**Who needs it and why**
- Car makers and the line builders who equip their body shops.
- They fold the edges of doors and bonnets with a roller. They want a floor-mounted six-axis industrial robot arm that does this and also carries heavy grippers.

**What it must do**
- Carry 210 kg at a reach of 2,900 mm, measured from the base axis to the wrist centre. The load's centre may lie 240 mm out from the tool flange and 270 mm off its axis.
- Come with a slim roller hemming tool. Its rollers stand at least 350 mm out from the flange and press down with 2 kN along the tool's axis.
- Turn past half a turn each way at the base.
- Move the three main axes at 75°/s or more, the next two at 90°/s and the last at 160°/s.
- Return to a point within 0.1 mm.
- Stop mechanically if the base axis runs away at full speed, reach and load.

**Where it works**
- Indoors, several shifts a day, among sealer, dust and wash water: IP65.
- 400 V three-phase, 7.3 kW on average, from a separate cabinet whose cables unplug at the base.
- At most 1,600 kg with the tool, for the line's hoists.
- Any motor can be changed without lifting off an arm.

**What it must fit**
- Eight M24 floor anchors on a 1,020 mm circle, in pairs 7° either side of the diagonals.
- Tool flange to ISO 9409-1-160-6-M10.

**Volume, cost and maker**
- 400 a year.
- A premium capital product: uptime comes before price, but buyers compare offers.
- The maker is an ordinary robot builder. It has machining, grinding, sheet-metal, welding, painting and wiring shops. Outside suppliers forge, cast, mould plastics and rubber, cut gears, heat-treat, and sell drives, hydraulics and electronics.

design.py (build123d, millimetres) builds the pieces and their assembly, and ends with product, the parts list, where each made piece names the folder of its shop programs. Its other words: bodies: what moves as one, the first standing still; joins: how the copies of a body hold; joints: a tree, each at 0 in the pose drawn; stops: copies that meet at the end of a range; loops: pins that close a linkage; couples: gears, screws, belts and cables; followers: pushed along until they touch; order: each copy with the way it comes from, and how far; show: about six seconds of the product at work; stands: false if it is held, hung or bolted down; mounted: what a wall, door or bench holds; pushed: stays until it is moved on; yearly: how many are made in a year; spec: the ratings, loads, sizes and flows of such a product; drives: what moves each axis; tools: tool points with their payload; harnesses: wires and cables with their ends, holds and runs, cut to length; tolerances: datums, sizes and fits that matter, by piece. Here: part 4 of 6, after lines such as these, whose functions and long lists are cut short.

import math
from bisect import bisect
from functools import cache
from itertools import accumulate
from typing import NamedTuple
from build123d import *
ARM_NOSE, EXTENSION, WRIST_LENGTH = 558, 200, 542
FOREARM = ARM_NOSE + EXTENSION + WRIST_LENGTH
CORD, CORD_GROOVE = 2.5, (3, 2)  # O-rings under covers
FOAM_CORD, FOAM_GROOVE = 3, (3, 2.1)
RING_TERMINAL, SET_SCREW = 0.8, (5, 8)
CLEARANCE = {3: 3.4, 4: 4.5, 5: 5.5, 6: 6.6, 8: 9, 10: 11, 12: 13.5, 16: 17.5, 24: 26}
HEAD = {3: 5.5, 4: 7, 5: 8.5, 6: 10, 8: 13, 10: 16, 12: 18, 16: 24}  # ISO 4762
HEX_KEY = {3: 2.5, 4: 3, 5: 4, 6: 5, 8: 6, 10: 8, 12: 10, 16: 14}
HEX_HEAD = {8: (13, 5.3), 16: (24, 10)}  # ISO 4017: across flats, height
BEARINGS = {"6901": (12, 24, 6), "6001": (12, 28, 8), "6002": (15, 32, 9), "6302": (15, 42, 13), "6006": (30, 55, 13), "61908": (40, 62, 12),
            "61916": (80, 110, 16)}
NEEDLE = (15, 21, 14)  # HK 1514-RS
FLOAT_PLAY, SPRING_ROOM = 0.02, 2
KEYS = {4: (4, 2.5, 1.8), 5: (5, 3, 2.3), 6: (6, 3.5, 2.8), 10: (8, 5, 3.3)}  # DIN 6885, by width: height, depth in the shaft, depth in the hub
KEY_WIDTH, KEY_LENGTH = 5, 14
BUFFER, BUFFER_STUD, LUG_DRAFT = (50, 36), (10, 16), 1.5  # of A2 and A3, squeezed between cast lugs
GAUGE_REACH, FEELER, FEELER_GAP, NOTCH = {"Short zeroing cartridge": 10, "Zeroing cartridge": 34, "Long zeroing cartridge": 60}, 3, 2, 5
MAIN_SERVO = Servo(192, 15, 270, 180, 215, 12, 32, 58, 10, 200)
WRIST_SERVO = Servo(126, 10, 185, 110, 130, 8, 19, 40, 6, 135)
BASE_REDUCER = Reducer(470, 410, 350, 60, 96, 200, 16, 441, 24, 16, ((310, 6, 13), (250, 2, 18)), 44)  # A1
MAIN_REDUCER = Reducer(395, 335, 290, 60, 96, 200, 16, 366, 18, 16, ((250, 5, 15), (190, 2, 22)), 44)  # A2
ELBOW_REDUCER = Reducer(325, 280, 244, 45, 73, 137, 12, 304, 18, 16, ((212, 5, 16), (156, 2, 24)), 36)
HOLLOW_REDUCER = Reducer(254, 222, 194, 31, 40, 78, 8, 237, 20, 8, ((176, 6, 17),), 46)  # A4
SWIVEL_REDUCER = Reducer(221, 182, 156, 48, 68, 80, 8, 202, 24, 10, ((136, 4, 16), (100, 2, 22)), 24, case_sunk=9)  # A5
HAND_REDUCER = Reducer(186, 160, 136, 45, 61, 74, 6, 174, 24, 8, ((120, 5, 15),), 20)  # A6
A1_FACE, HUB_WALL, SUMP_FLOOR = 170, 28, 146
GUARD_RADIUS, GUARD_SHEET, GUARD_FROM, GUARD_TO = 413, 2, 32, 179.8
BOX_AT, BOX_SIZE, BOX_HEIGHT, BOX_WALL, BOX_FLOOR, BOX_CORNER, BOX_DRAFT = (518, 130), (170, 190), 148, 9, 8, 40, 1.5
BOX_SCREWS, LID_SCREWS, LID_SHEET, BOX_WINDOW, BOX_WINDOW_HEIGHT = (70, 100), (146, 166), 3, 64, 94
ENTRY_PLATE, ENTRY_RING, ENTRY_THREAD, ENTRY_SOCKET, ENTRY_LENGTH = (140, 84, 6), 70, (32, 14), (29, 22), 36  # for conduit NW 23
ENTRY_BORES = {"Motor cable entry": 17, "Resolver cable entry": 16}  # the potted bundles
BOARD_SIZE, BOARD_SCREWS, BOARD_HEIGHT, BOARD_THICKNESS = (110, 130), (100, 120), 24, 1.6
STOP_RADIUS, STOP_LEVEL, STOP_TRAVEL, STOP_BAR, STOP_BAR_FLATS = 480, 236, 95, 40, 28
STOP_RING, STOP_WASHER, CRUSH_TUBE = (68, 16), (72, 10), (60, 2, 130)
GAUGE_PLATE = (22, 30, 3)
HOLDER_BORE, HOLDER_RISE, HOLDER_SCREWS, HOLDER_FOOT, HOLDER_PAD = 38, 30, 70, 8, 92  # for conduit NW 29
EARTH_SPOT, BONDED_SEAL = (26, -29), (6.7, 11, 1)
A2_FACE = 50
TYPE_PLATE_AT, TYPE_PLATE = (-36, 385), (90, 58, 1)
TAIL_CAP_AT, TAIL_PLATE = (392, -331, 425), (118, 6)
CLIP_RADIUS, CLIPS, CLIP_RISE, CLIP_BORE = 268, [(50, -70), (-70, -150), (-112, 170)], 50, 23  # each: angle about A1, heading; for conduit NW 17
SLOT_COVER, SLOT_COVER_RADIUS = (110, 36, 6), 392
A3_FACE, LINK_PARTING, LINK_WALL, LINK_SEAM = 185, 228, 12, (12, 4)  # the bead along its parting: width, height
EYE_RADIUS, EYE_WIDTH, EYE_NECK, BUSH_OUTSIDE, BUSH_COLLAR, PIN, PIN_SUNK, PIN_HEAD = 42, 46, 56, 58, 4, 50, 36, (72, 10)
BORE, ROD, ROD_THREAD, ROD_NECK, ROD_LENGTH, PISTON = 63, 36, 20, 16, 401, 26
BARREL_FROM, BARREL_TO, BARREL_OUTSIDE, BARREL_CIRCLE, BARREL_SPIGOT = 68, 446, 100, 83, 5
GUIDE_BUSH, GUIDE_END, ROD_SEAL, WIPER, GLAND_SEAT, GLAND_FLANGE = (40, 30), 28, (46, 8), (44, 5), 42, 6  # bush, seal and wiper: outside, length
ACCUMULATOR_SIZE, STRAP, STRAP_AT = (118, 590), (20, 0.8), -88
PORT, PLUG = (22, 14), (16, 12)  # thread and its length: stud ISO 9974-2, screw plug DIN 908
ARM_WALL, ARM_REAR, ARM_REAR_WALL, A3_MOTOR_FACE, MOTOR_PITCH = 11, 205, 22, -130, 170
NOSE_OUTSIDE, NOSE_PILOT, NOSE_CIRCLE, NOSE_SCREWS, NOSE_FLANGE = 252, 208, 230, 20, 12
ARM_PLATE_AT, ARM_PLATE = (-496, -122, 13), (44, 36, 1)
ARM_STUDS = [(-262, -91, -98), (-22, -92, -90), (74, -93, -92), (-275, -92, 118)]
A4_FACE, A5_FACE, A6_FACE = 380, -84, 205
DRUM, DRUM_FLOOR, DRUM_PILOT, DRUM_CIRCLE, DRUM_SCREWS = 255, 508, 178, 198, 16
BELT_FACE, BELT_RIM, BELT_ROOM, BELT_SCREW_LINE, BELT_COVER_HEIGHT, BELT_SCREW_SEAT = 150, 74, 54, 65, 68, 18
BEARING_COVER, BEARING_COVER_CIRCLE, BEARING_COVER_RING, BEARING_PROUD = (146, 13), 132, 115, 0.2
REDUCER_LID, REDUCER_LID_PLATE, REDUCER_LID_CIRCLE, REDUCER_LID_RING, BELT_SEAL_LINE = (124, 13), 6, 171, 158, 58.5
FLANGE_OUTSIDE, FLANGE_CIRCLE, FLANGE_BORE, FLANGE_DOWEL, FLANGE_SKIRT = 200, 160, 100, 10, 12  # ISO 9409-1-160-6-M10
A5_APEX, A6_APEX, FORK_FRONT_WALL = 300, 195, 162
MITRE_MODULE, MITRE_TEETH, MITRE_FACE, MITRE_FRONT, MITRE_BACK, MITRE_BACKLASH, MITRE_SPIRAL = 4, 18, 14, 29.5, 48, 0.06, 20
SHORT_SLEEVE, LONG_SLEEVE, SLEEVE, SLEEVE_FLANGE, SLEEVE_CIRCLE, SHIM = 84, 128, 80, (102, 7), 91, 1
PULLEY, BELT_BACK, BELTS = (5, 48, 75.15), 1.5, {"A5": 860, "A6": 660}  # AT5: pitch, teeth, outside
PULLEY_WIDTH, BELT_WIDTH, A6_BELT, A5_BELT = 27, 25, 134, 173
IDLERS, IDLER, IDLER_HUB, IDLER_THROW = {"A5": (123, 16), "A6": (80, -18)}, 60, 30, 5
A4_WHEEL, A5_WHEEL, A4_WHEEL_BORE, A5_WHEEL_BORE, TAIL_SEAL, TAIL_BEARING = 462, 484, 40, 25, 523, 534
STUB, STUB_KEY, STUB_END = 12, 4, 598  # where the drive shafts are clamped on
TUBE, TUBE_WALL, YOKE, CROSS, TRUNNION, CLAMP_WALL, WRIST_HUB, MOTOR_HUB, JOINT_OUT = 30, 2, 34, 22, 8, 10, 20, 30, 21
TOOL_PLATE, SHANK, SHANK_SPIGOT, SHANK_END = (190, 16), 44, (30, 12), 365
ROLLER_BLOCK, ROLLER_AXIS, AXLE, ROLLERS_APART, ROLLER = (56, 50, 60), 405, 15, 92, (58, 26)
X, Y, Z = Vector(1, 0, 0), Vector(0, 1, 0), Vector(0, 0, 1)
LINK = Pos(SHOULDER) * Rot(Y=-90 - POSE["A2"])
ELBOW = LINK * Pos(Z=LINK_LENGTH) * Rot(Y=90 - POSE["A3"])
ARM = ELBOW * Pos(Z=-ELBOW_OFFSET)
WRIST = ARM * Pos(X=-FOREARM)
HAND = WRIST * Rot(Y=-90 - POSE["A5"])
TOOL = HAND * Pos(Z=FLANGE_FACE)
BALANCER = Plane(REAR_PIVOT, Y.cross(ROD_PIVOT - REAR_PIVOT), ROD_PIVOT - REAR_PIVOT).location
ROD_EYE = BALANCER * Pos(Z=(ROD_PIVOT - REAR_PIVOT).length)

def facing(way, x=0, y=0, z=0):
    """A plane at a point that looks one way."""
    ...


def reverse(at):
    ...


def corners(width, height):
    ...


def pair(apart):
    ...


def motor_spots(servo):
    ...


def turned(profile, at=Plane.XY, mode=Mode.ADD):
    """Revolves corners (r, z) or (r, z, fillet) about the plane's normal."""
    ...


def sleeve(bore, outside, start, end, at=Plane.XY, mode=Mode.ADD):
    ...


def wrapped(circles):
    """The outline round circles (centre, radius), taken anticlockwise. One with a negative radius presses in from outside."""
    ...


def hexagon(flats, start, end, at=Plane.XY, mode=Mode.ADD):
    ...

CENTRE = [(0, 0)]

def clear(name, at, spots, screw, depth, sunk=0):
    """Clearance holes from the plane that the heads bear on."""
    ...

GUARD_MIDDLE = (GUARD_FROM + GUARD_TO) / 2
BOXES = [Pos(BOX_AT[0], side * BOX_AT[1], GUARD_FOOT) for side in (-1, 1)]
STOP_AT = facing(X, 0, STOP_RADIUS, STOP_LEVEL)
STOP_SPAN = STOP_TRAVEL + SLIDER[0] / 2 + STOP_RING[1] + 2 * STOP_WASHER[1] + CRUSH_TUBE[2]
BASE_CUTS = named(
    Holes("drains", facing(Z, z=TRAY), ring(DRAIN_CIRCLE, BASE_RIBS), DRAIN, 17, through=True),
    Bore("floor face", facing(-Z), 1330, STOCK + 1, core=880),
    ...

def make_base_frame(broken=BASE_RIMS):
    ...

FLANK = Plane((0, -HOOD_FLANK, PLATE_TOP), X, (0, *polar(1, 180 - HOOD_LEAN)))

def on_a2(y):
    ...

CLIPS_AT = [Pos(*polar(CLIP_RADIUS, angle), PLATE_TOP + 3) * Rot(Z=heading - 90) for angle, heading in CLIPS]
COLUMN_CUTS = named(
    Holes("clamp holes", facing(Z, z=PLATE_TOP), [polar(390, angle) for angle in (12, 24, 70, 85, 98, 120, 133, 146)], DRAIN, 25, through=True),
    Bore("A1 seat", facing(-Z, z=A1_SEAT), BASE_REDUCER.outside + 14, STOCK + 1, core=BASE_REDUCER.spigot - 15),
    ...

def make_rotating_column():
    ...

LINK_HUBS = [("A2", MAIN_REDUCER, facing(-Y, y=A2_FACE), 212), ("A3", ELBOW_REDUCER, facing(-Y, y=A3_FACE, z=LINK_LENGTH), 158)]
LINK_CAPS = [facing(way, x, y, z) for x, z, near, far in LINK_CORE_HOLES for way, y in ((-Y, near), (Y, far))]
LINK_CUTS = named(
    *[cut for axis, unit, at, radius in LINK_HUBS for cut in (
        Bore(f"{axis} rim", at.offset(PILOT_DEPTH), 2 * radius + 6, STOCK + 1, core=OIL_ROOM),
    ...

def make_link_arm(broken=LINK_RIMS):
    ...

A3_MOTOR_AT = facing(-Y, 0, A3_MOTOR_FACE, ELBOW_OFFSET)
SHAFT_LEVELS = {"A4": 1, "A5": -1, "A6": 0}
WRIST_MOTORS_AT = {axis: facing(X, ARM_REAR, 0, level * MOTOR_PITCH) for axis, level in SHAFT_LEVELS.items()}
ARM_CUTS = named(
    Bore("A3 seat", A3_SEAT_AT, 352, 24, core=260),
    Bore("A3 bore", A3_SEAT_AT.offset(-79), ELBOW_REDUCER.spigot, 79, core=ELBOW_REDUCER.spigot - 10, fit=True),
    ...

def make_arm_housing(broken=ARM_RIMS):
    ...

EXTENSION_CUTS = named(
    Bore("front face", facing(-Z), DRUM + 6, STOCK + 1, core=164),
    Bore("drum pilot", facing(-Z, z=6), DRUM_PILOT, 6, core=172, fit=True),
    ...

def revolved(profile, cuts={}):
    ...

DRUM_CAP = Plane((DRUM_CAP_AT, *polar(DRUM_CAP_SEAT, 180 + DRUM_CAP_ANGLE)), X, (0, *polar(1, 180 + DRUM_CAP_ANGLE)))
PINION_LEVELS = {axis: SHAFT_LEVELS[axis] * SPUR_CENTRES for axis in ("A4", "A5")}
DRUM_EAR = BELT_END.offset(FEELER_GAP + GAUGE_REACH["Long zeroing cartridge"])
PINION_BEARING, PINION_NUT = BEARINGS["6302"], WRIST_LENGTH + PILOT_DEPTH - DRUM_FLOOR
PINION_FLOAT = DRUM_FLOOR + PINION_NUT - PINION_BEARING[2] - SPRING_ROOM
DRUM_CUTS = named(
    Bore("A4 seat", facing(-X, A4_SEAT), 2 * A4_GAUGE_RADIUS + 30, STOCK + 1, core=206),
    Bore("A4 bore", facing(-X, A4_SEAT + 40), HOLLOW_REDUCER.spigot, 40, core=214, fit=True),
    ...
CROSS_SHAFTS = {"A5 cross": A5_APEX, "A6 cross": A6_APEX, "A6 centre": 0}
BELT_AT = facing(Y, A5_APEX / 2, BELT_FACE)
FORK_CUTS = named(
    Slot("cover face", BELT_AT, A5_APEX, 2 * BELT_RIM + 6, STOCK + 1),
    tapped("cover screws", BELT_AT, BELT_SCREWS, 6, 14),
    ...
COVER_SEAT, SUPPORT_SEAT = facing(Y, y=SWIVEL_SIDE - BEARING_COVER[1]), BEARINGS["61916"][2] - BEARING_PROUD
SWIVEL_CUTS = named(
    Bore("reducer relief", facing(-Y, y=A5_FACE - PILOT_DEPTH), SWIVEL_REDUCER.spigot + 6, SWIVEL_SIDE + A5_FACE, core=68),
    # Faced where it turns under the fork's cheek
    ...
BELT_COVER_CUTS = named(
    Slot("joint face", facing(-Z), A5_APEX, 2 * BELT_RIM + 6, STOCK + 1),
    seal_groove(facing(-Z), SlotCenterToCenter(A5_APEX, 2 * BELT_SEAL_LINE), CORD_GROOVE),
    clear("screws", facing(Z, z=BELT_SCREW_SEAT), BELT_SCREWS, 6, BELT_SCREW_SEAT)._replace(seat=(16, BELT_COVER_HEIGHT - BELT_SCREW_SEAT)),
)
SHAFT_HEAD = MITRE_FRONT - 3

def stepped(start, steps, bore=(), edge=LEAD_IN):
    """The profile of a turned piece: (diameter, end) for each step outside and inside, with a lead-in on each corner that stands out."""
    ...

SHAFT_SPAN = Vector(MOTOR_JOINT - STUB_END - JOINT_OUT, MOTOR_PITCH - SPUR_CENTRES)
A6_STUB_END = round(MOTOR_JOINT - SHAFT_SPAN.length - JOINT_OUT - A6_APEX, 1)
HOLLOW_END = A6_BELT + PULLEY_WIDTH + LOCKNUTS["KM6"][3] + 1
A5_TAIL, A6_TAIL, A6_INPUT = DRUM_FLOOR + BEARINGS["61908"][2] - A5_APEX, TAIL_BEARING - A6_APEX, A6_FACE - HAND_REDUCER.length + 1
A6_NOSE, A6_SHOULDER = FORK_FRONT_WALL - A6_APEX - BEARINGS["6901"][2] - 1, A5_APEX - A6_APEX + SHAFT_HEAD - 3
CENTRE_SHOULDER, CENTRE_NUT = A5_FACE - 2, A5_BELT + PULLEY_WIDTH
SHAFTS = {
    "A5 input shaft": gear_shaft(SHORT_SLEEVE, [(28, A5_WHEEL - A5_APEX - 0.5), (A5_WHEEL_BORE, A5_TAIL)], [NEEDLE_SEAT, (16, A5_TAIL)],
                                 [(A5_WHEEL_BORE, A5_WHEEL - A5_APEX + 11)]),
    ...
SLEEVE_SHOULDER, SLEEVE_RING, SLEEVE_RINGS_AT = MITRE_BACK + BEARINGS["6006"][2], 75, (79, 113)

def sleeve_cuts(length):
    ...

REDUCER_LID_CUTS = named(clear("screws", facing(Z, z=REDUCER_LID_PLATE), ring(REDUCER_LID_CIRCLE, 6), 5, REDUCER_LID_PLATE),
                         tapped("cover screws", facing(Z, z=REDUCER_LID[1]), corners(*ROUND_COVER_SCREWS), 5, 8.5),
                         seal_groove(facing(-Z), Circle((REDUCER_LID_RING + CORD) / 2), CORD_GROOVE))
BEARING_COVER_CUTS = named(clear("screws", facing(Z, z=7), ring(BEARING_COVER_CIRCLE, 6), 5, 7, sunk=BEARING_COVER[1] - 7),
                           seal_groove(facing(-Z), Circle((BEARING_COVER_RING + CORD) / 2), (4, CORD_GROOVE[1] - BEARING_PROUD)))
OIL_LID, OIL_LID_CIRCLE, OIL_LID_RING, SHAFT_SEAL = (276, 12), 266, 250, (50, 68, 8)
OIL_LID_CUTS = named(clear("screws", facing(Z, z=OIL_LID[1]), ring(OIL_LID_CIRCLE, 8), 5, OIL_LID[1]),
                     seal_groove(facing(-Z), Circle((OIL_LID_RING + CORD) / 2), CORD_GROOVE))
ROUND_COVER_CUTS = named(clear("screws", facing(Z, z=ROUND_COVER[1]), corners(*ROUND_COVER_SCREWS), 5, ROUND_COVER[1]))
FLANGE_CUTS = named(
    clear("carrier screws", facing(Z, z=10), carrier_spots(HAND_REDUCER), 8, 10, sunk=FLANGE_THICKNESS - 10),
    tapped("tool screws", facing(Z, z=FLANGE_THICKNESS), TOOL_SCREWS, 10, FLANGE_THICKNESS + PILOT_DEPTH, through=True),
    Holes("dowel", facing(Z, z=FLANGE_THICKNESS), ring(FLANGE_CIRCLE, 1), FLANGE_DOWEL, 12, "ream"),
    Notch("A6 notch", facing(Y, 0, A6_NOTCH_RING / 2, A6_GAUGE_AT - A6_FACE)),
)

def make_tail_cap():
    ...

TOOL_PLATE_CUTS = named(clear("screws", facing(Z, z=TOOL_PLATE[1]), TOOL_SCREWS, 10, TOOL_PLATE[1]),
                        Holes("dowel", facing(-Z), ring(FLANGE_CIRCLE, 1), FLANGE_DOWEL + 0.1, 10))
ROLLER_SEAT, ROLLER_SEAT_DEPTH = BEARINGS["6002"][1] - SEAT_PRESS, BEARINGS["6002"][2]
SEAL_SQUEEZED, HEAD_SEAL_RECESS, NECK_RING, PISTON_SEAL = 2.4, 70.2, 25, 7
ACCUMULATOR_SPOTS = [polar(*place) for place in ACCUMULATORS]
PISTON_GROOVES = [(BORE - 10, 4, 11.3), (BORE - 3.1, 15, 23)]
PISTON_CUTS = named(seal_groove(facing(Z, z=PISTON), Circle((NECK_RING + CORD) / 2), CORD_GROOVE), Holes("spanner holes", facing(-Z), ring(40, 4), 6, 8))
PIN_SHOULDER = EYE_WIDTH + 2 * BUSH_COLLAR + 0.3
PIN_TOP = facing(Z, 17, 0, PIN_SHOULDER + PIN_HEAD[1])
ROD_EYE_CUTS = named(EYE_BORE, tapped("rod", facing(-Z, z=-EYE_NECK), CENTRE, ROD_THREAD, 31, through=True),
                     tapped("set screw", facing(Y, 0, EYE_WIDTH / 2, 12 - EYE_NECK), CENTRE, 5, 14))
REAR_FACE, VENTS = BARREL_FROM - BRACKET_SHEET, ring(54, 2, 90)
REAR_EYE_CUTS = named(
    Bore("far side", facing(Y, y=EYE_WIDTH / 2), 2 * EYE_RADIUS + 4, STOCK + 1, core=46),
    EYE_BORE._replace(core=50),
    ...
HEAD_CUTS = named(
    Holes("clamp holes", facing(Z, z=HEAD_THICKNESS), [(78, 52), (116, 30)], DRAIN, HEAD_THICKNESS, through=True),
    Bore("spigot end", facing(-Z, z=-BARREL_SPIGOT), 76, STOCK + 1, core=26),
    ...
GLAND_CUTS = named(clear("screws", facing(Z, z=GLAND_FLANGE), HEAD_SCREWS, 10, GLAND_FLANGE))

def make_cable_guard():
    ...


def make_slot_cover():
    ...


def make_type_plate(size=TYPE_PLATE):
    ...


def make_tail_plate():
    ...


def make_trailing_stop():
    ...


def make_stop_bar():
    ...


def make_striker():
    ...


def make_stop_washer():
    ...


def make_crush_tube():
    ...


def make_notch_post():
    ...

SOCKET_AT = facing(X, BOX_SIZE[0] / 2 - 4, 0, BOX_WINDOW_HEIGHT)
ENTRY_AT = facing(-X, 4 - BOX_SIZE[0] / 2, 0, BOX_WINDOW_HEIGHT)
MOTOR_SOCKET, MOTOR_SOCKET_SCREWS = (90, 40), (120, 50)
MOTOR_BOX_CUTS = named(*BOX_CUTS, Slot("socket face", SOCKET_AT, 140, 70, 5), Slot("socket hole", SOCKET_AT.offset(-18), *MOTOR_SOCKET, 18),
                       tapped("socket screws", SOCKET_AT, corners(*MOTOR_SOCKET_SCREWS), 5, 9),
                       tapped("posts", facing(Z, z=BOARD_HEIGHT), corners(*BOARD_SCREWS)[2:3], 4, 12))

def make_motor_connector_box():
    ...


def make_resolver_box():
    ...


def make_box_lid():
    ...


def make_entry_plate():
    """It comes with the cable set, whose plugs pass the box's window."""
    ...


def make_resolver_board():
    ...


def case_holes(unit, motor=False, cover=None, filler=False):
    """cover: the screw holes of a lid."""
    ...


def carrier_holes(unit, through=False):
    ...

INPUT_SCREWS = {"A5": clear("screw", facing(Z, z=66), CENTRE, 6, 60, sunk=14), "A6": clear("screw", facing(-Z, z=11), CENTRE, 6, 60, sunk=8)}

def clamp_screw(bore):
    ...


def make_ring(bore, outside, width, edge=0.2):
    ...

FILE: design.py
def make_belt(axis, centres):
    wheels = [(Vector(), PULLEY[2] / 2), (X * centres, PULLEY[2] / 2)]
    wheels.insert(2 if IDLERS[axis][1] > 0 else 1, (Vector(IDLERS[axis]), -IDLER / 2 - BELT_BACK - 0.02))
    with BuildPart() as belt:
        with BuildSketch():
            for over, mode in ((BELT_BACK, Mode.ADD), (0.02, Mode.SUBTRACT)):
                add(wrapped([(centre, radius + over) for centre, radius in wheels]), mode=mode)
        extrude(amount=BELT_WIDTH)
    return belt.part


def idler_race(play=0):
    return [(IDLER_HUB + play, 5), (IDLER_HUB + 6 + play, PULLEY_WIDTH - 5)]


def make_idler_hub():
    """An Allen key turns it about its screw until the belt is tight."""
    with BuildPart() as hub:
        turned(stepped(0, [*idler_race(), (IDLER_HUB, PULLEY_WIDTH)]))
        clear("screw", Plane.XY.offset(PULLEY_WIDTH), [(IDLER_THROW, 0)], 8, PULLEY_WIDTH).cut()
        hexagon(6, PULLEY_WIDTH - 8, PULLEY_WIDTH, facing(Z, -8), Mode.SUBTRACT)
    return hub.part


def make_idler_roller():
    (bore, start), (race, end) = idler_race(0.06)
    return revolved(stepped(0.5, [(IDLER, PULLEY_WIDTH - 0.5)], [(bore, start - 0.03), (race, end + 0.03), (bore, PULLEY_WIDTH - 0.5)], 0.3))


def make_accumulator():
    r, length = ACCUMULATOR_SIZE[0] / 2, ACCUMULATOR_SIZE[1]
    with BuildPart() as vessel:
        hexagon(41, 0, 20)
        turned([(0, -PORT[1]), (PORT[0] / 2, -PORT[1]), (PORT[0] / 2, 10), (19, 10), (19, 28),
                (r, 28, 38), (r, length, 34), (14, length), (14, length + 8), (0, length + 8)])
        turned([(0, -PORT[1]), (6, -PORT[1]), (6, 34), (r - 5, 34, 34), (r - 5, length - 8, 30), (0, length - 8)], mode=Mode.SUBTRACT)
    return vessel.part


def make_accumulator_strap():
    """It draws both accumulators against their bracket."""
    first, second = map(Vector, ACCUMULATOR_SPOTS)
    with BuildPart() as strap:
        with BuildSketch():
            for over, mode in ((STRAP[1], Mode.ADD), (0, Mode.SUBTRACT)):
                add(wrapped([(centre, ACCUMULATOR_SIZE[0] / 2 + over) for centre in (first, second)]), mode=mode)
        extrude(amount=STRAP[0])
        with Locations(Plane((first + second) / 2, second - first, Z)), Locations((0, -ACCUMULATOR_SIZE[0] / 2)):
            Box(30, 12, STRAP[0], align=(Align.CENTER, Align.MAX, Align.MIN))
    return strap.part


def make_o_ring(bore, cord):
    with BuildPart() as seal:
        Torus((bore + cord) / 2, cord / 2)
    return seal.part


def make_cord(groove, cord):
    with BuildPart() as seal:
        with BuildSketch(Plane(groove.line @ 0, Z, groove.line % 0)):
            Circle(cord / 2)
        sweep(path=groove.line)
    return seal.part


def make_grease_nipple():
    with BuildPart() as nipple:
        turned([(1, -5.5), (3, -5.5), (3, 3), (2.2, 4.5), (3.25, 6), (3.25, 6.8), (2, 8), (1, 8)])
        hexagon(7, 0, 3)
    return nipple.part


def make_lip_seal(bore, outside, width):
    """Its lips look down, and are drawn a little into both faces."""
    inner, middle, outer = bore / 2 - 0.35, (bore + outside) / 4, outside / 2 + 0.3
    return revolved([(inner, 0), (middle - 1, 0), (middle, width / 2), (middle + 1, 0), (outer, 0), (outer, width), (inner, width)])


def make_port_fitting(*steps):
    """A stud end M16 x 1.5 with its hexagon, and what stands on it."""
    with BuildPart() as fitting:
        turned(stepped(-PLUG[1], [(PLUG[0], 0), (21, 2), *steps]))
        hexagon(19, 2, 10)
        sleeve(0, 4, -PLUG[1], 4, mode=Mode.SUBTRACT)
    return fitting.part


def make_breather():
    with BuildPart() as breather:
        turned(screw_shank(5, 6) + [(0, 0)])
        Box(6, 0.8, 2, mode=Mode.SUBTRACT)
    return breather.part


def make_sealing_cap(d):
    return revolved([(0, 0), (d / 2 - 0.5, 0), (d / 2 + 0.02, 0.5), (d / 2 + 0.02, 4), (d / 2 - 1, 4), (d / 2 - 1, 1), (0, 1)])


def make_stop_buffer():
    return revolved(screw_shank(*BUFFER_STUD) + [(BUFFER[0] / 2, 0), (BUFFER[0] / 2, BUFFER[1], 4), (0, BUFFER[1])])


def make_wrist_buffer():
    return revolved(stepped(-8, [(6, 0), (20, 4)]))


def make_zeroing_cartridge(reach):
    with BuildPart() as cartridge:
        turned(stepped(FEELER / 2 - reach, [(6, -7), (8, 0), (11, 10)]))
        with Locations((0, 0, FEELER / 2 - reach)):
            Sphere(FEELER / 2)
        hexagon(14, 0, 4)
    return cartridge.part


def make_headless_screw(d, length, key):
    with BuildPart() as screw:
        turned(screw_shank(d, length) + [(0, 0)])
        hexagon(key, -0.4 * length, 0, mode=Mode.SUBTRACT)
    return screw.part

def make_screw_plug():
    with BuildPart() as plug:
        turned(stepped(-PLUG[1], [(PLUG[0], 0), (21, 3)]))
        hexagon(8, -4, 3, mode=Mode.SUBTRACT)
    return plug.part


def make_closing_cap(outside, hole):
    r = hole / 2
    ribs = [point for z in (-8, -5, -2) for point in ((r - 0.3, z - 2), (r + 0.6, z), (r - 0.3, z))]
    return revolved([(0, 0), (r - 3, 0), (r - 3, -10), *ribs, (r - 0.3, 0), (outside / 2, 0), (outside / 2, 3, 2), (0, 3)])


def make_conduit_holder():
    with BuildPart() as holder:
        with BuildSketch():
            RectangleRounded(HOLDER_SCREWS + 16, 28, 6)
            with Locations(*pair(HOLDER_SCREWS)):
                Circle(CLEARANCE[6] / 2, mode=Mode.SUBTRACT)
        extrude(amount=HOLDER_FOOT)
        with BuildSketch(facing(-Y, z=HOLDER_RISE)):
            Circle(HOLDER_BORE / 2 + 6)
            Rectangle(HOLDER_BORE, HOLDER_RISE - 2, align=(Align.CENTER, Align.MAX))
            Circle(HOLDER_BORE / 2, mode=Mode.SUBTRACT)
        extrude(amount=12, both=True)
    return holder.part


def make_conduit_clip():
    with BuildPart() as clip:
        hexagon(13, 0, CLIP_RISE - CLIP_BORE / 2 - 1)
        sleeve(CLIP_BORE, CLIP_BORE + 9, -10, 10, facing(Y, z=CLIP_RISE))
        sleeve(0, 8, 0, 20, mode=Mode.SUBTRACT)
    return clip.part


def make_cable_entry(bundle):
    """Its socket grips and seals the conduit."""
    with BuildPart() as gland:
        turned(stepped(-ENTRY_THREAD[1], [(ENTRY_THREAD[0], 0), (40, 2), (37, ENTRY_LENGTH)]))
        hexagon(41, 2, 10)
        sleeve(0, bundle, -ENTRY_THREAD[1], ENTRY_LENGTH, mode=Mode.SUBTRACT)
        sleeve(0, ENTRY_SOCKET[0], ENTRY_LENGTH - ENTRY_SOCKET[1], ENTRY_LENGTH, mode=Mode.SUBTRACT)
    return gland.part


def make_entry_nut():
    with BuildPart() as nut:
        hexagon(36, 0, 5)
        Hole(ENTRY_THREAD[0] / 2)
    return nut.part


def make_motor_socket():
    with BuildPart() as socket:
        with BuildSketch():
            RectangleRounded(MOTOR_SOCKET_SCREWS[0] + 16, MOTOR_SOCKET_SCREWS[1] + 12, 5)
            with Locations(*corners(*MOTOR_SOCKET_SCREWS)):
                Circle(CLEARANCE[5] / 2, mode=Mode.SUBTRACT)
        extrude(amount=5)
        with BuildSketch(Plane.XY.offset(-14)):
            SlotCenterToCenter(MOTOR_SOCKET[0], MOTOR_SOCKET[1] - 1)
        extrude(amount=44)
        with BuildSketch(Plane.XY.offset(14)):
            SlotCenterToCenter(MOTOR_SOCKET[0], MOTOR_SOCKET[1] - 7)
        extrude(amount=16, mode=Mode.SUBTRACT)
    return socket.part


def make_data_socket():
    with BuildPart() as socket:
        turned(stepped(-12, [(20, 0), (23, 22)]))
        hexagon(27, 0, 5)
        sleeve(0, 19, 10, 22, mode=Mode.SUBTRACT)
    return socket.part


def screw_shank(d, length):
    return [(0, -length), (d / 2 - 0.6, -length), (d / 2, 0.6 - length), (d / 2, 0)]


@cache
def make_cap_screw(d, length):
    with BuildPart() as screw:
        turned(screw_shank(d, length) + [(HEAD[d] / 2, 0), (HEAD[d] / 2, 0.9 * d), (HEAD[d] / 2 - 0.09 * d, d), (0, d)])
        hexagon(HEX_KEY[d], 0.45 * d, d, mode=Mode.SUBTRACT)
    return screw.part


def make_hexagon_bolt(d, length):
    flats, height = HEX_HEAD[d]
    with BuildPart() as bolt:
        hexagon(flats, 0, height)
        turned([(0, 0), (flats, 0), (flats, 0.1 * height), (flats / 2 - 0.1, height), (0, height)], mode=Mode.INTERSECT)
        turned(screw_shank(d, length) + [(0, 0)])
    return bolt.part


def make_button_screw():
    with BuildPart() as screw:
        turned(screw_shank(5, 12) + [(4.75, 0), (4.75, 0.5), (3.7, 1.8), (2.2, 2.75), (0, 2.75)])
        hexagon(3, 0.8, 2.75, mode=Mode.SUBTRACT)
    return screw.part


def make_dowel():
    return revolved(stepped(0, [(FLANGE_DOWEL, 20)], edge=1))


# ================================================================ Where the copies stand: (body, place) for each
REDUCERS = {"A1": Pos(Z=A1_FACE), "A2": reverse(on_a2(A2_FACE)).location, "A3": ELBOW * facing(-Y, y=A3_FACE).location,
            "A4": WRIST * facing(X, A4_FACE).location, "A5": WRIST * facing(-Y, y=A5_FACE).location, "A6": HAND * facing(-Z, z=A6_FACE).location}
CARRIERS = {**REDUCERS, "A2": LINK * LINK_HUBS[0][2].location, "A3": LINK * LINK_HUBS[1][2].location, "A5": HAND * facing(-Y, y=A5_FACE).location}
MOTORS = {"A1": REDUCERS["A1"] * Pos(Z=BASE_REDUCER.length), "A2": REDUCERS["A2"] * Pos(Z=MAIN_REDUCER.length) * Rot(Z=-90),
          "A3": ARM * A3_MOTOR_AT.location * Rot(Z=90), **{axis: ARM * at.location * Rot(Z=180) for axis, at in WRIST_MOTORS_AT.items()}}
ROTORS = {**MOTORS, **{axis: ARM * Plane(at.origin, Z, X).location for axis, at in WRIST_MOTORS_AT.items()}}
# The bodies that carry each reducer's case, its carrier, its input gear and the motor
DRIVE_BODIES = {"A1": ("column", "base", "A1 rotor", "column"), "A2": ("column", "link", "A2 rotor", "column"), "A3": ("arm", "link", "A3 rotor", "arm"),
                "A4": ("arm", "fork", "A4 input", "arm"), "A5": ("fork", "swivel", "A5 centre", "arm"), "A6": ("swivel", "flange", "A6 pinion", "arm")}
HALF_TOOTH = Rot(Z=180 / MITRE_TEETH)
# Each mitre gear from its apex, with x toward its mate
MITRES = {"A5 input": WRIST * facing(X, A5_APEX).location, "A5 cross": WRIST * facing(Y, A5_APEX).location * HALF_TOOTH,
          "A6 cross": WRIST * facing(Y, A6_APEX).location * HALF_TOOTH, "A6 centre": HAND * Plane((0, 0, 0), Z, Y).location * HALF_TOOTH,
          "A6 pinion": HAND * Rot(Z=90), "A6 input": WRIST * facing(X, A6_APEX).location}
# Bearing sleeves: the body that holds each, its place and its length
SLEEVES = {"A5 input": ("fork", MITRES["A5 input"], SHORT_SLEEVE),
           **{name: ("fork", WRIST * facing(Y, x).location, LONG_SLEEVE) for name, x in CROSS_SHAFTS.items()}, "A6 pinion": ("swivel", HAND, SHORT_SLEEVE)}
ROTORS["A6"] = MITRES["A6 input"] * Pos(Z=FOREARM + ARM_REAR - A6_APEX)
CENTRE_SHAFT = WRIST * facing(Y).location
PINIONS = {axis: WRIST * Plane((DRUM_FLOOR, 0, z), Z, X).location for axis, z in PINION_LEVELS.items()}
STUBS = {**{f"{axis} pinion": at * Pos(Z=STUB_END - DRUM_FLOOR) for axis, at in PINIONS.items()}, "A6 input": MITRES["A6 input"] * Pos(Z=A6_STUB_END)}
SLANT = math.degrees(math.atan2(SHAFT_SPAN.Y, SHAFT_SPAN.X))
DRIVE_SHAFTS = {axis: stub * Pos(Z=JOINT_OUT) * Rot(Y=level * SLANT) for (axis, level), stub in zip(SHAFT_LEVELS.items(), STUBS.values())}
MITRE_HANDS = {shaft: "Left mitre gear" if shaft.endswith(("input", "pinion")) else "Right mitre gear" for shaft in MITRES}
KEYED = {"A5 input": "A5 input shaft", "A5 cross": "A5 cross shaft", "A6 cross": "A6 cross shaft", "A6 centre": "A6 cross shaft",
         "A6 pinion": "A6 pinion shaft", "A6 input": "A6 input shaft", "A5 centre": "A5 centre shaft"}
SHAFTS_AT = {**MITRES, "A5 centre": CENTRE_SHAFT}
IDLERS_AT = {f"{axis} idler": CENTRE_SHAFT * Pos(*IDLERS[axis], level) for axis, level in (("A5", A5_BELT), ("A6", A6_BELT))}
TURNED_OVER = Rot(X=180)
HEAD_AT = BALANCER * Pos(Z=BARREL_TO)
PISTON_AT = ROD_EYE * Pos(Z=-EYE_NECK - ROD_LENGTH - PISTON)
EXTENSION_AT = WRIST * facing(X, WRIST_LENGTH).location * Rot(Z=-90)
GLAND_AT = HEAD_AT * Pos(Z=GLAND_SEAT)
OIL_LID_AT = REDUCERS["A3"] * Pos(Z=ELBOW_REDUCER.length)
REDUCER_LID_AT = REDUCERS["A5"] * Pos(Z=SWIVEL_REDUCER.length)
ROUND_COVER_AT = REDUCER_LID_AT * Pos(Z=REDUCER_LID[1])
BEARING_COVER_AT = HAND * COVER_SEAT.offset(BEARING_PROUD).location
LONG_SLEEVES = [(link, at) for link, at, length in SLEEVES.values() if length == LONG_SLEEVE]
WRIST_HUBS = [(shaft, stub * Pos(Z=-WRIST_HUB)) for shaft, stub in STUBS.items()]
MOTOR_HUBS = [(f"{axis} rotor", ROTORS[axis] * Pos(Z=MOTOR_HUB - WRIST_SERVO.shaft_length) * TURNED_OVER) for axis in SHAFT_LEVELS]
ROLLERS = {f"roller {k + 1}": TOOL * facing(way, way.X * ROLLERS_APART / 2, 0, ROLLER_AXIS).location for k, way in enumerate((X, -X))}
BOARD_AT = BOXES[1] * Pos(Z=BOARD_HEIGHT) * Rot(Z=180)
ENTRIES = [box * ENTRY_AT.offset(ENTRY_PLATE[2]).location for box in BOXES]
CASTINGS = {"base": (Location(), BASE_CUTS), "column": (Location(), COLUMN_CUTS), "link": (LINK, LINK_CUTS), "arm": (ARM, ARM_CUTS),
            "fork": (WRIST, FORK_CUTS), "swivel": (HAND, SWIVEL_CUTS)}


def in_holes(link, *names, above=0):
    frame, cuts = CASTINGS[link]
    return [(link, place) for name in names for place in cuts[name].places(frame, above)]


def on_pads(link, *names):
    frame, cuts = CASTINGS[link]
    return [(link, frame * cuts[name].at.location) for name in names]


def on(link, *places):
    return [(link, place) for place in places]


def upon(copies, above=0, spots=CENTRE):
    return [(link, place * Pos(u, v, above)) for link, place in copies for u, v in spots]


HOLDERS = (on_pads("base", "holder") + on_pads("column", "lower holder", "upper holder") + on_pads("link", "holder 0", "holder 1")
           + on_pads("arm", "top holder", "side holder"))
GAUGES = on_pads("link", "gauge", "rear gauge") + on_pads("fork", "gauge") + on_pads("swivel", "gauge")
PINS = on_pads("column", "pin face") + on_pads("link", "pin face")
STOP_ENDS = on("base", *[at.offset(-STOP_SPAN).location for at in (STOP_AT, reverse(STOP_AT))])
STOP_STACK = CRUSH_TUBE[2] + 2 * STOP_WASHER[1]
PINION_BEARINGS = [("arm", f"{axis} pinion", at * Pos(Z=z)) for axis, at in PINIONS.items() for z in (0, PINION_NUT - PINION_BEARING[2])]
SMALL_BEARINGS = [(roller, "flange", at * Pos(Z=z)) for roller, at in ROLLERS.items() for z in (0, ROLLER[1] - ROLLER_SEAT_DEPTH)]
SLEEVE_BEARINGS = [(link, shaft, at * Pos(Z=z)) for shaft, (link, at, length) in SLEEVES.items() for z in (MITRE_BACK, length - BEARINGS["6006"][2])]
PLACES = {
    "Base frame": on("base", Location()),
    "Earth bolt": in_holes("base", "earth"),
    "Cable guard": on("base", Rot(Z=GUARD_MIDDLE), Rot(Z=-GUARD_MIDDLE)),
    "Guard screw": in_holes("base", *[f"guard {k}" for k in range(6)], above=GUARD_SHEET),
    "Trailing stop": on("trailing stop", Pos(STOP_AT.origin)),
    "Stop bar": on("base", STOP_AT.location),
    "Stop bar screw": in_holes("base", "stop screws", above=STOP_BAR_FLATS),
    "Stop washer": [(link, place) for link, end in STOP_ENDS for place in (end, end * Pos(Z=STOP_STACK) * TURNED_OVER)],
    "Crush tube": upon(STOP_ENDS, STOP_WASHER[1]),
    "Stop ring": upon(STOP_ENDS, STOP_STACK),
    "Notch post": in_holes("base", "notch post"),
    "Motor connector box": on("base", BOXES[0]),
    "Resolver box": on("base", BOXES[1]),
    "Bonded seal": upon(on("base", *BOXES), BOX_FLOOR, corners(*BOX_SCREWS)),
    "Box screw": upon(on("base", *BOXES), BOX_FLOOR + BONDED_SEAL[2], corners(*BOX_SCREWS)),
    "Box earth screw": on("base", *MOTOR_BOX_CUTS["posts"].places(BOXES[0], RING_TERMINAL)),
    "Lid seal": on("base", *[box * MOTOR_BOX_CUTS["seal groove"].middle for box in BOXES]),
    "Entry seal": on("base", *[box * MOTOR_BOX_CUTS["entry groove"].middle for box in BOXES]),
    "Entry plate": upon(on("base", *ENTRIES), -ENTRY_PLATE[2]),
    "Entry screw": upon(on("base", *ENTRIES), spots=corners(*MOTOR_SOCKET_SCREWS)),
    "Entry nut": on("base", *[box * reverse(ENTRY_AT).location for box in BOXES]),
    **{name: on("base", at) for name, at in zip(ENTRY_BORES, ENTRIES)},
    "Box lid": upon(on("base", *BOXES), BOX_HEIGHT),
    "Lid screw": upon(on("base", *BOXES), BOX_HEIGHT + LID_SHEET, corners(*LID_SCREWS)),
    "Motor socket": on("base", BOXES[0] * SOCKET_AT.location),
    "Socket screw": on("base", *MOTOR_BOX_CUTS["socket screws"].places(BOXES[0], 5)),
    "Data socket": on("base", BOXES[1] * SOCKET_AT.location),
    "Resolver board": on("base", BOARD_AT),
    "Board screw": upon(on("base", BOARD_AT), BOARD_THICKNESS, corners(*BOARD_SCREWS)),
    "Rotating column": on("column", Location()),
    "Striker": on("column", Pos(Y=-STOP_RADIUS)),
    "Slot cover": on_pads("column", "cover screws"),
    "Slot cover screw": in_holes("column", "cover screws", above=SLOT_COVER[2]),
    "Type plate": on("column", FLANK.location * Pos(*TYPE_PLATE_AT)),
    "Flank bolt": in_holes("column", "flank bolts"),
    "Flank plug": in_holes("column", "flank plugs"),
    "Flank screw": in_holes("column", "flank screw"),
    "Tail plate": in_holes("column", "tail screw"),
    "Tail cap": in_holes("column", "tail screw", above=TAIL_PLATE[1]),
    "Tail screw": in_holes("column", "tail screw", above=TAIL_PLATE[1] + 6),
    "Link arm": on("link", LINK),
    "Link cap": on("link", *[LINK * at.location for at in LINK_CAPS]),
    "Arm housing": on("arm", ARM),
    "Arm plate": on_pads("arm", "plate pad"),
    "Arm cap": on_pads("arm", "cap face") + on("arm", EXTENSION_AT * EXTENSION_CUTS["cap face"].at.location),
    "Oil lid": on("arm", OIL_LID_AT),
    "Oil lid seal": on("arm", OIL_LID_AT * OIL_LID_CUTS["seal groove"].middle),
    "Oil lid screw": on("arm", *OIL_LID_CUTS["screws"].places(OIL_LID_AT)),
    "Shaft seal": on("arm", OIL_LID_AT * Pos(Z=OIL_LID[1] - SHAFT_SEAL[2])),
    "Arm bolt": in_holes("arm", *[f"stud {k}" for k in range(len(ARM_STUDS))]),
    "Arm extension": on("arm", EXTENSION_AT),
    "Extension screw": in_holes("arm", "nose screws", above=NOSE_FLANGE),
    "Wrist housing": on("arm", WRIST),
    "Wrist housing screw": on("arm", *DRUM_CUTS["drum screws"].places(WRIST)),
    "Drum cap": on("arm", WRIST * DRUM_CAP.location),
    "Drum cap screw": on("arm", WRIST * DRUM_CAP.offset(14).location),
    "Wrist fork": on("fork", WRIST),
    "Wrist buffer": in_holes("fork", "buffer 0", "buffer 1"),
    "Belt cover": on("fork", WRIST * BELT_AT.location),
    "Belt cover seal": on("fork", WRIST * BELT_AT.location * BELT_COVER_CUTS["seal groove"].middle),
    "Belt cover screw": in_holes("fork", "cover screws", above=BELT_SCREW_SEAT),
    "Reducer lid": on("fork", REDUCER_LID_AT),
    "Reducer lid seal": on("fork", REDUCER_LID_AT * REDUCER_LID_CUTS["seal groove"].middle),
    "Reducer lid screw": on("fork", *REDUCER_LID_CUTS["screws"].places(REDUCER_LID_AT)),
    "Round cover": on("fork", ROUND_COVER_AT),
    "Round cover screw": on("fork", *ROUND_COVER_CUTS["screws"].places(ROUND_COVER_AT)),
    "Swivel housing": on("swivel", HAND),
    "Bearing cover": on("swivel", BEARING_COVER_AT),
    "Bearing cover seal": on("swivel", BEARING_COVER_AT * Pos(Z=CORD_GROOVE[1] / 2 - BEARING_PROUD)),
    "Bearing cover screw": on("swivel", *BEARING_COVER_CUTS["screws"].places(BEARING_COVER_AT)),
    "Swivel seal": on("swivel", BEARING_COVER_AT * Pos(Z=1)),
    "Tool flange": on("flange", HAND * Pos(Z=A6_FACE)),
    "Conduit holder": HOLDERS,
    "Holder screw": upon(HOLDERS, HOLDER_FOOT, pair(HOLDER_SCREWS)),
    "Earth screw": in_holes("column", "earth", above=RING_TERMINAL) + in_holes("link", "earth", above=RING_TERMINAL),
    "Conduit clip": on("column", *CLIPS_AT),
    "Clip screw": in_holes("column", "clip screws"),
    "Stop buffer": in_holes("column", "buffer 0", "buffer 1") + in_holes("link", "buffer 0", "buffer 1"),
    "Gauge plate": GAUGES,
    "Gauge plate bolt": upon(GAUGES, GAUGE_PLATE[2]),
    "Zeroing cartridge": in_holes("column", "A1 cartridge", "A2 cartridge") + in_holes("link", "A3 cartridge") + in_holes("fork", "A5 cartridge"),
    "Long zeroing cartridge": on("arm", WRIST * DRUM_EAR.location),
    "Short zeroing cartridge": in_holes("swivel", "A6 cartridge"),
    "Oil plug": in_holes("fork", "oil plug") + in_holes("link", "A2 oil plugs", "A3 oil plugs")
                + on("column", *case_holes(BASE_REDUCER, filler=True)["filler"].places(REDUCERS["A1"])),
    "Taper plug": in_holes("base", "oil drain") + on("arm", *[WRIST * DRUM_CUTS[name].at.location for name in ("filler", "drain")])
                  + in_holes("swivel", "A6 filler", "gear filler"),
    **{f"{axis} reducer case": on(links[0], REDUCERS[axis]) for axis, links in DRIVE_BODIES.items()},
    **{f"{axis} reducer carrier": on(links[1], CARRIERS[axis]) for axis, links in DRIVE_BODIES.items()},
    **{f"{axis} input gear": on(links[2], REDUCERS[axis] * Rot(Z={"A2": -90, "A3": 90, "A6": 90}.get(axis, 0))) for axis, links in DRIVE_BODIES.items()},
    **{f"{axis} motor": on(links[3], MOTORS[axis]) for axis, links in DRIVE_BODIES.items()},
    **{f"{axis} rotor": on(f"{axis} rotor", ROTORS[axis]) for axis in DRIVE_BODIES},
    **{f"{axis} motor screw": upon(on(DRIVE_BODIES[axis][3], MOTORS[axis]), servo.flange, motor_spots(servo))
       for axis, servo in zip(DRIVE_BODIES, [MAIN_SERVO] * 3 + [WRIST_SERVO] * 3)},
    **{f"{axis} case screw": on(DRIVE_BODIES[axis][0], *case_holes(unit)["screws"].places(REDUCERS[axis]))
       for axis, unit in zip(DRIVE_BODIES, (BASE_REDUCER, MAIN_REDUCER, ELBOW_REDUCER, HOLLOW_REDUCER, SWIVEL_REDUCER, HAND_REDUCER))},
    "A1 carrier screw": in_holes("base", "carrier screws"),
    "A2 carrier screw": in_holes("link", "A2 screws"),
    "A3 carrier screw": in_holes("link", "A3 screws"),
    "A4 carrier screw": on("fork", *carrier_holes(HOLLOW_REDUCER, True).places(CARRIERS["A4"])),
    "A5 carrier screw": on("swivel", *carrier_holes(SWIVEL_REDUCER, True).places(CARRIERS["A5"])),
    "A6 carrier screw": on("flange", *FLANGE_CUTS["carrier screws"].places(HAND * Pos(Z=A6_FACE))),
    **{name: [(shaft, at) for shaft, at in MITRES.items() if MITRE_HANDS[shaft] == name] for name in MITRE_HANDS.values()},
    "Sleeve shim": [(link, at * Pos(Z=length - SLEEVE_FLANGE[1] - SHIM)) for link, at, length in SLEEVES.values()],
    "Tail shim": on("A6 input", MITRES["A6 input"] * Pos(Z=A6_TAIL - SHIM)),
    "Tail spacer": on("A6 input", MITRES["A6 input"] * Pos(Z=A6_TAIL + BEARINGS["6001"][2])),
    "Short bearing sleeve": [(link, at) for link, at, length in SLEEVES.values() if length == SHORT_SLEEVE],
    "Long bearing sleeve": LONG_SLEEVES,
    "Sleeve seal": upon(LONG_SLEEVES, SLEEVE_SHOULDER + 1),
    "Sleeve ring": [(link, at * Pos(Z=z)) for link, at in LONG_SLEEVES for z in SLEEVE_RINGS_AT],
    "Sleeve spring": [(link, at * Pos(Z=length - BEARINGS["6006"][2] - SPRING_ROOM)) for link, at, length in SLEEVES.values()],
    "Sleeve screw": [(link, place) for link, at, length in SLEEVES.values() for place in sleeve_cuts(length)["screws"].places(at)],
    "Sleeve bearing outer": [(link, at) for link, _, at in SLEEVE_BEARINGS],
    "Sleeve bearing inner": [(shaft, at) for _, shaft, at in SLEEVE_BEARINGS],
    **{f"{size} spacer": [(shaft, at * Pos(Z=MITRE_BACK + BEARINGS["6006"][2])) for shaft, (_, at, length) in SLEEVES.items() if length == wanted]
       for size, wanted in (("Short", SHORT_SLEEVE), ("Long", LONG_SLEEVE))},
    **{name: [(shaft, SHAFTS_AT[shaft]) for shaft in KEYED if KEYED[shaft] == name] for name in KEYED.values()},
    "Key": [(shaft, SHAFTS_AT[shaft] * seat.at.location) for shaft, name in KEYED.items() for seat in SHAFTS[name].cuts.values() if seat.d == KEY_WIDTH],
    "Stub key": [(shaft, stub * Plane((STUB / 2 - KEYS[STUB_KEY][1], 0, -WRIST_HUB / 2), Z, X).location) for shaft, stub in STUBS.items()],
    "Shaft locknut": [(shaft, at * Pos(Z=SHAFTS[KEYED[shaft]].thread[2] + 1)) for shaft, at in MITRES.items()],
    "Small locknut": on("A5 centre", CENTRE_SHAFT * Pos(Z=CENTRE_NUT)) + upon(on("flange", *ROLLERS.values()), ROLLER[1])
                     + [(f"{axis} pinion", at * Pos(Z=PINION_NUT)) for axis, at in PINIONS.items()],
    "Centre shaft screw": [(DRIVE_BODIES[axis][2], *screw.places(REDUCERS[axis])) for axis, screw in INPUT_SCREWS.items()],
    "Shaft cap": on("A6 cross", MITRES["A6 cross"] * Pos(Z=HOLLOW_END - 5)),
    "Carrier cap": on("flange", CARRIERS["A6"] * Pos(Z=4) * TURNED_OVER),
    "Needle bush": [(shaft, MITRES[shaft] * Pos(Z=z)) for shaft, z in (("A5 input", SHAFT_HEAD), ("A6 centre", SHAFT_HEAD), ("A6 centre", HOLLOW_END - NEEDLE[2]))],
    "A6 driving pulley": on("A6 cross", MITRES["A6 cross"] * Pos(Z=A6_BELT)),
    "A6 driven pulley": on("A6 centre", MITRES["A6 centre"] * Pos(Z=A6_BELT)),
    "A5 driving pulley": on("A5 cross", MITRES["A5 cross"] * Pos(Z=A5_BELT)),
    "A5 driven pulley": on("A5 centre", CENTRE_SHAFT * Pos(Z=A5_BELT)),
    "A5 belt": on("fork", CENTRE_SHAFT * Pos(Z=A5_BELT + 1)),
    "A6 belt": on("fork", CENTRE_SHAFT * Pos(Z=A6_BELT + 1)),
    "Idler post": in_holes("fork", "idlers")[:1],
    "Idler hub": on("fork", *IDLERS_AT.values()),
    "Idler roller": list(IDLERS_AT.items()),
    **{f"{idler} screw": on("fork", at * Pos(IDLER_THROW, 0, PULLEY_WIDTH)) for idler, at in IDLERS_AT.items()},
    "Nose bearing outer": on("fork", MITRES["A6 input"] * Pos(Z=A6_NOSE)),
    "Nose bearing inner": on("A6 input", MITRES["A6 input"] * Pos(Z=A6_NOSE)),
    "Swivel bearing outer": on("swivel", HAND * SWIVEL_CUTS["support bearing"].at.location),
    "Swivel bearing inner": on("fork", HAND * SWIVEL_CUTS["support bearing"].at.location),
    "A5 tail bearing outer": on("arm", WRIST * facing(X, DRUM_FLOOR).location),
    "A5 tail bearing inner": on("A5 input", WRIST * facing(X, DRUM_FLOOR).location),
    "A6 tail bearing outer": on("arm", WRIST * facing(X, TAIL_BEARING).location),
    "A6 tail bearing inner": on("A6 input", WRIST * facing(X, TAIL_BEARING).location),
    "Pinion bearing outer": [(link, at) for link, _, at in PINION_BEARINGS],
    "Pinion bearing inner": [(shaft, at) for _, shaft, at in PINION_BEARINGS],
    "Small bearing outer": [(link, at) for link, _, at in SMALL_BEARINGS],
    "Small bearing inner": [(shaft, at) for _, shaft, at in SMALL_BEARINGS],
    "A4 spur wheel": on("A4 input", WRIST * facing(X, A4_WHEEL).location),
    "A4 spur pinion": on("A4 pinion", PINIONS["A4"]),
    "A5 spur wheel": on("A5 input", WRIST * facing(X, A5_WHEEL).location),
    "A5 spur pinion": on("A5 pinion", PINIONS["A5"]),
    "Pinion spacer": [(f"{axis} pinion", at * Pos(Z=PINION_BEARING[2])) for axis, at in PINIONS.items()],
    "Pinion seal": upon(on("arm", *PINIONS.values()), PINION_BEARING[2] + 1),
    "Pinion spring": upon(on("arm", *PINIONS.values()), PINION_FLOAT - DRUM_FLOOR),
    "Tail seal": on("arm", WRIST * facing(X, TAIL_SEAL).location),
    "Wrist hub": WRIST_HUBS,
    "Motor hub": MOTOR_HUBS,
    "Hub screw": [(shaft, *clamp_screw(bore)["screw"].places(at)) for hubs, bore in ((WRIST_HUBS, STUB), (MOTOR_HUBS, WRIST_SERVO.shaft)) for shaft, at in hubs],
    "Drive shaft": [(f"{axis} drive shaft", at) for axis, at in DRIVE_SHAFTS.items()],
    "Set screw": on("rod", *ROD_EYE_CUTS["set screw"].places(ROD_EYE, (ROD_THREAD - EYE_WIDTH) / 2 + SET_SCREW[1])),
    "Balancer barrel": on("cylinder", BALANCER),
    "Rear eye": on("cylinder", BALANCER),
    "Rear eye screw": on("cylinder", *REAR_EYE_CUTS["screws"].places(BALANCER)),
    "Accumulator bracket": on("cylinder", BALANCER * Pos(Z=REAR_FACE)),
    "Balancer head": on("cylinder", HEAD_AT),
    "Head screw": on("cylinder", *GLAND_CUTS["screws"].places(GLAND_AT)),
    "Head seal": on("cylinder", HEAD_AT * Pos(Z=-SEAL_SQUEEZED / 2)),
    "Guide bush": on("cylinder", HEAD_AT * Pos(Z=GUIDE_END - GUIDE_BUSH[1])),
    "Rod seal": on("cylinder", GLAND_AT * Pos(Z=-2 - ROD_SEAL[1])),
    "Gland": on("cylinder", GLAND_AT),
    "Wiper": on("cylinder", GLAND_AT * Pos(Z=12) * TURNED_OVER),

    "Fill coupling": on("cylinder", *HEAD_CUTS["plug 0"].places(HEAD_AT)),
    "Pressure gauge": on("cylinder", *HEAD_CUTS["plug 1"].places(HEAD_AT)),
    "Burst disc": on("cylinder", *HEAD_CUTS["burst disc"].places(HEAD_AT)),
    "Breather": on("cylinder", *REAR_EYE_CUTS["breathers"].places(BALANCER)),
    "Accumulator": on("cylinder", *[HEAD_AT * Pos(*spot) * TURNED_OVER for spot in ACCUMULATOR_SPOTS]),
    "Accumulator strap": on("cylinder", BALANCER * Pos(Z=STRAP_AT)),
    "Piston rod": on("rod", PISTON_AT * Pos(Z=PISTON)),
    "Piston": on("rod", PISTON_AT),
    "Piston seal": on("rod", PISTON_AT * Pos(Z=PISTON_GROOVES[0][1] + PISTON_SEAL) * TURNED_OVER),
    "Guide ring": on("rod", PISTON_AT * Pos(Z=PISTON_GROOVES[1][1] + 0.1)),
    "Neck seal": on("rod", PISTON_AT * PISTON_CUTS["seal groove"].middle),
    "Rod eye": on("rod", ROD_EYE),
    "Pivot bush": [(link, eye * facing(way).location) for link, eye in (("cylinder", BALANCER), ("rod", ROD_EYE)) for way in (Y, -Y)],
    "Pivot pin": PINS,
    "Pivot screw": upon(PINS, PIN_SHOULDER + PIN_HEAD[1]),
    "Grease nipple": [(link, pin * PIN_TOP.location) for link, pin in PINS],
    "Tool dowel": on("flange", TOOL * Pos(FLANGE_CIRCLE / 2, 0, -12)),
    "Tool plate": on("flange", TOOL),
    "Tool screw": on("flange", *TOOL_PLATE_CUTS["screws"].places(TOOL)),
    "Tool shank": on("flange", TOOL),
    "Roller block": on("flange", TOOL * Pos(Z=SHANK_END)),
    "Roller axle": on("flange", TOOL * facing(X, z=ROLLER_AXIS).location),
    "Axle spacer": upon(on("flange", *ROLLERS.values()), (ROLLER_BLOCK[0] - ROLLERS_APART) / 2),
    "Roller spacer": upon(on("flange", *ROLLERS.values()), ROLLER_SEAT_DEPTH),
    "Hemming roller": list(ROLLERS.items()),
}
CAP_SCREWS = {
    "A1 case screw": (16, 60), "A2 case screw": (16, 60), "A3 case screw": (12, 55), "A4 case screw": (8, 25), "A5 case screw": (8, 35), "A6 case screw": (6, 30),
    "A1 carrier screw": (16, 50), "A2 carrier screw": (16, 50), "A3 carrier screw": (16, 50), "A4 carrier screw": (8, 90), "A5 carrier screw": (10, 80),
    "A6 carrier screw": (8, 25), "A1 motor screw": (12, 35), "A2 motor screw": (12, 35), "A3 motor screw": (12, 35), "A4 motor screw": (8, 25),
    "A5 motor screw": (8, 25), "A6 motor screw": (8, 25), "Guard screw": (6, 12), "Stop bar screw": (12, 50), "Box screw": (6, 20), "Lid screw": (5, 12),
    "Socket screw": (5, 12), "Board screw": (4, 10), "Slot cover screw": (8, 25), "Tail screw": (8, 25), "Extension screw": (10, 30),
    "Wrist housing screw": (8, 40), "Drum cap screw": (8, 25), "Belt cover screw": (6, 30), "Reducer lid screw": (5, 16), "Holder screw": (6, 20),
    "Clip screw": (8, 35), "Sleeve screw": (5, 16), "Rear eye screw": (10, 35), "Head screw": (10, 65), "Pivot screw": (12, 120), "Tool screw": (10, 30),
    "Centre shaft screw": (6, 60), "A5 idler screw": (8, 80), "A6 idler screw": (8, 40), "Earth screw": (6, 10), "Box earth screw": (4, 10),
    "Oil lid screw": (5, 20), "Hub screw": (5, 16), "Bearing cover screw": (5, 16), "Entry screw": (5, 16),
}


def placed(name, piece=None):
    return [place * (piece or make_cap_screw(*CAP_SCREWS[name])) for _, place in PLACES[name]]


if __name__ == "__main__":
    assembly = Compound(children=[
        *placed("Base frame", make_base_frame()),  # Base frame
        *placed("Earth bolt", make_hexagon_bolt(8, 12)),  # Earth bolt
        *placed("Cable guard", make_cable_guard()),  # Cable guard
        *placed("Guard screw"),  # Guard screw
        *placed("Trailing stop", make_trailing_stop()),  # Trailing stop
        *placed("Stop bar", make_stop_bar()),  # Stop bar
        *placed("Stop bar screw"),  # Stop bar screw
        *placed("Stop washer", make_stop_washer()),  # Stop washer
        *placed("Crush tube", make_crush_tube()),  # Crush tube
        *placed("Stop ring", make_ring(STOP_BAR - 0.5, *STOP_RING, 1)),  # Stop ring
        *placed("Notch post", make_notch_post()),  # Notch post
        *placed("Motor connector box", make_motor_connector_box()),  # Motor connector box
        *placed("Resolver box", make_resolver_box()),  # Resolver box
        *placed("Bonded seal", make_ring(*BONDED_SEAL, 0.1)),  # Bonded seal
        *placed("Box screw"),  # Box screw
        *placed("Box earth screw"),  # Box earth screw
        *placed("Lid seal", make_cord(MOTOR_BOX_CUTS["seal groove"], FOAM_CORD)),  # Lid seal
        *placed("Entry seal", make_o_ring(ENTRY_RING, CORD)),  # Entry seal
        *placed("Entry plate", make_entry_plate()),  # Entry plate
        *placed("Entry screw"),  # Entry screw
        *placed("Entry nut", make_entry_nut()),  # Entry nut
        *placed("Motor cable entry", make_cable_entry(ENTRY_BORES["Motor cable entry"])),  # Motor cable entry
        *placed("Resolver cable entry", make_cable_entry(ENTRY_BORES["Resolver cable entry"])),  # Resolver cable entry
        *placed("Box lid", make_box_lid()),  # Box lid
        *placed("Lid screw"),  # Lid screw
        *placed("Motor socket", make_motor_socket()),  # Motor socket
        *placed("Socket screw"),  # Socket screw
        *placed("Data socket", make_data_socket()),  # Data socket
        *placed("Resolver board", make_resolver_board()),  # Resolver board
        *placed("Board screw"),  # Board screw
        *placed("Rotating column", make_rotating_column()),  # Rotating column
        *placed("Striker", make_striker()),  # Striker
        *placed("Slot cover", make_slot_cover()),  # Slot cover
        *placed("Slot cover screw"),  # Slot cover screw
        *placed("Type plate", make_type_plate()),  # Type plate
        *placed("Flank bolt", make_hexagon_bolt(16, 20)),  # Flank bolt
        *placed("Flank plug", make_headless_screw(16, 16, 8)),  # Flank plug
        *placed("Flank screw", make_hexagon_bolt(8, 12)),  # Flank screw
        *placed("Tail plate", make_tail_plate()),  # Tail plate
        *placed("Tail cap", make_tail_cap()),  # Tail cap
        *placed("Tail screw"),  # Tail screw
        *placed("Link arm", make_link_arm()),  # Link arm
        *placed("Link cap", make_closing_cap(52, 44)),  # Link cap
        *placed("Arm housing", make_arm_housing()),  # Arm housing
        *placed("Arm plate", make_type_plate(ARM_PLATE)),  # Arm plate
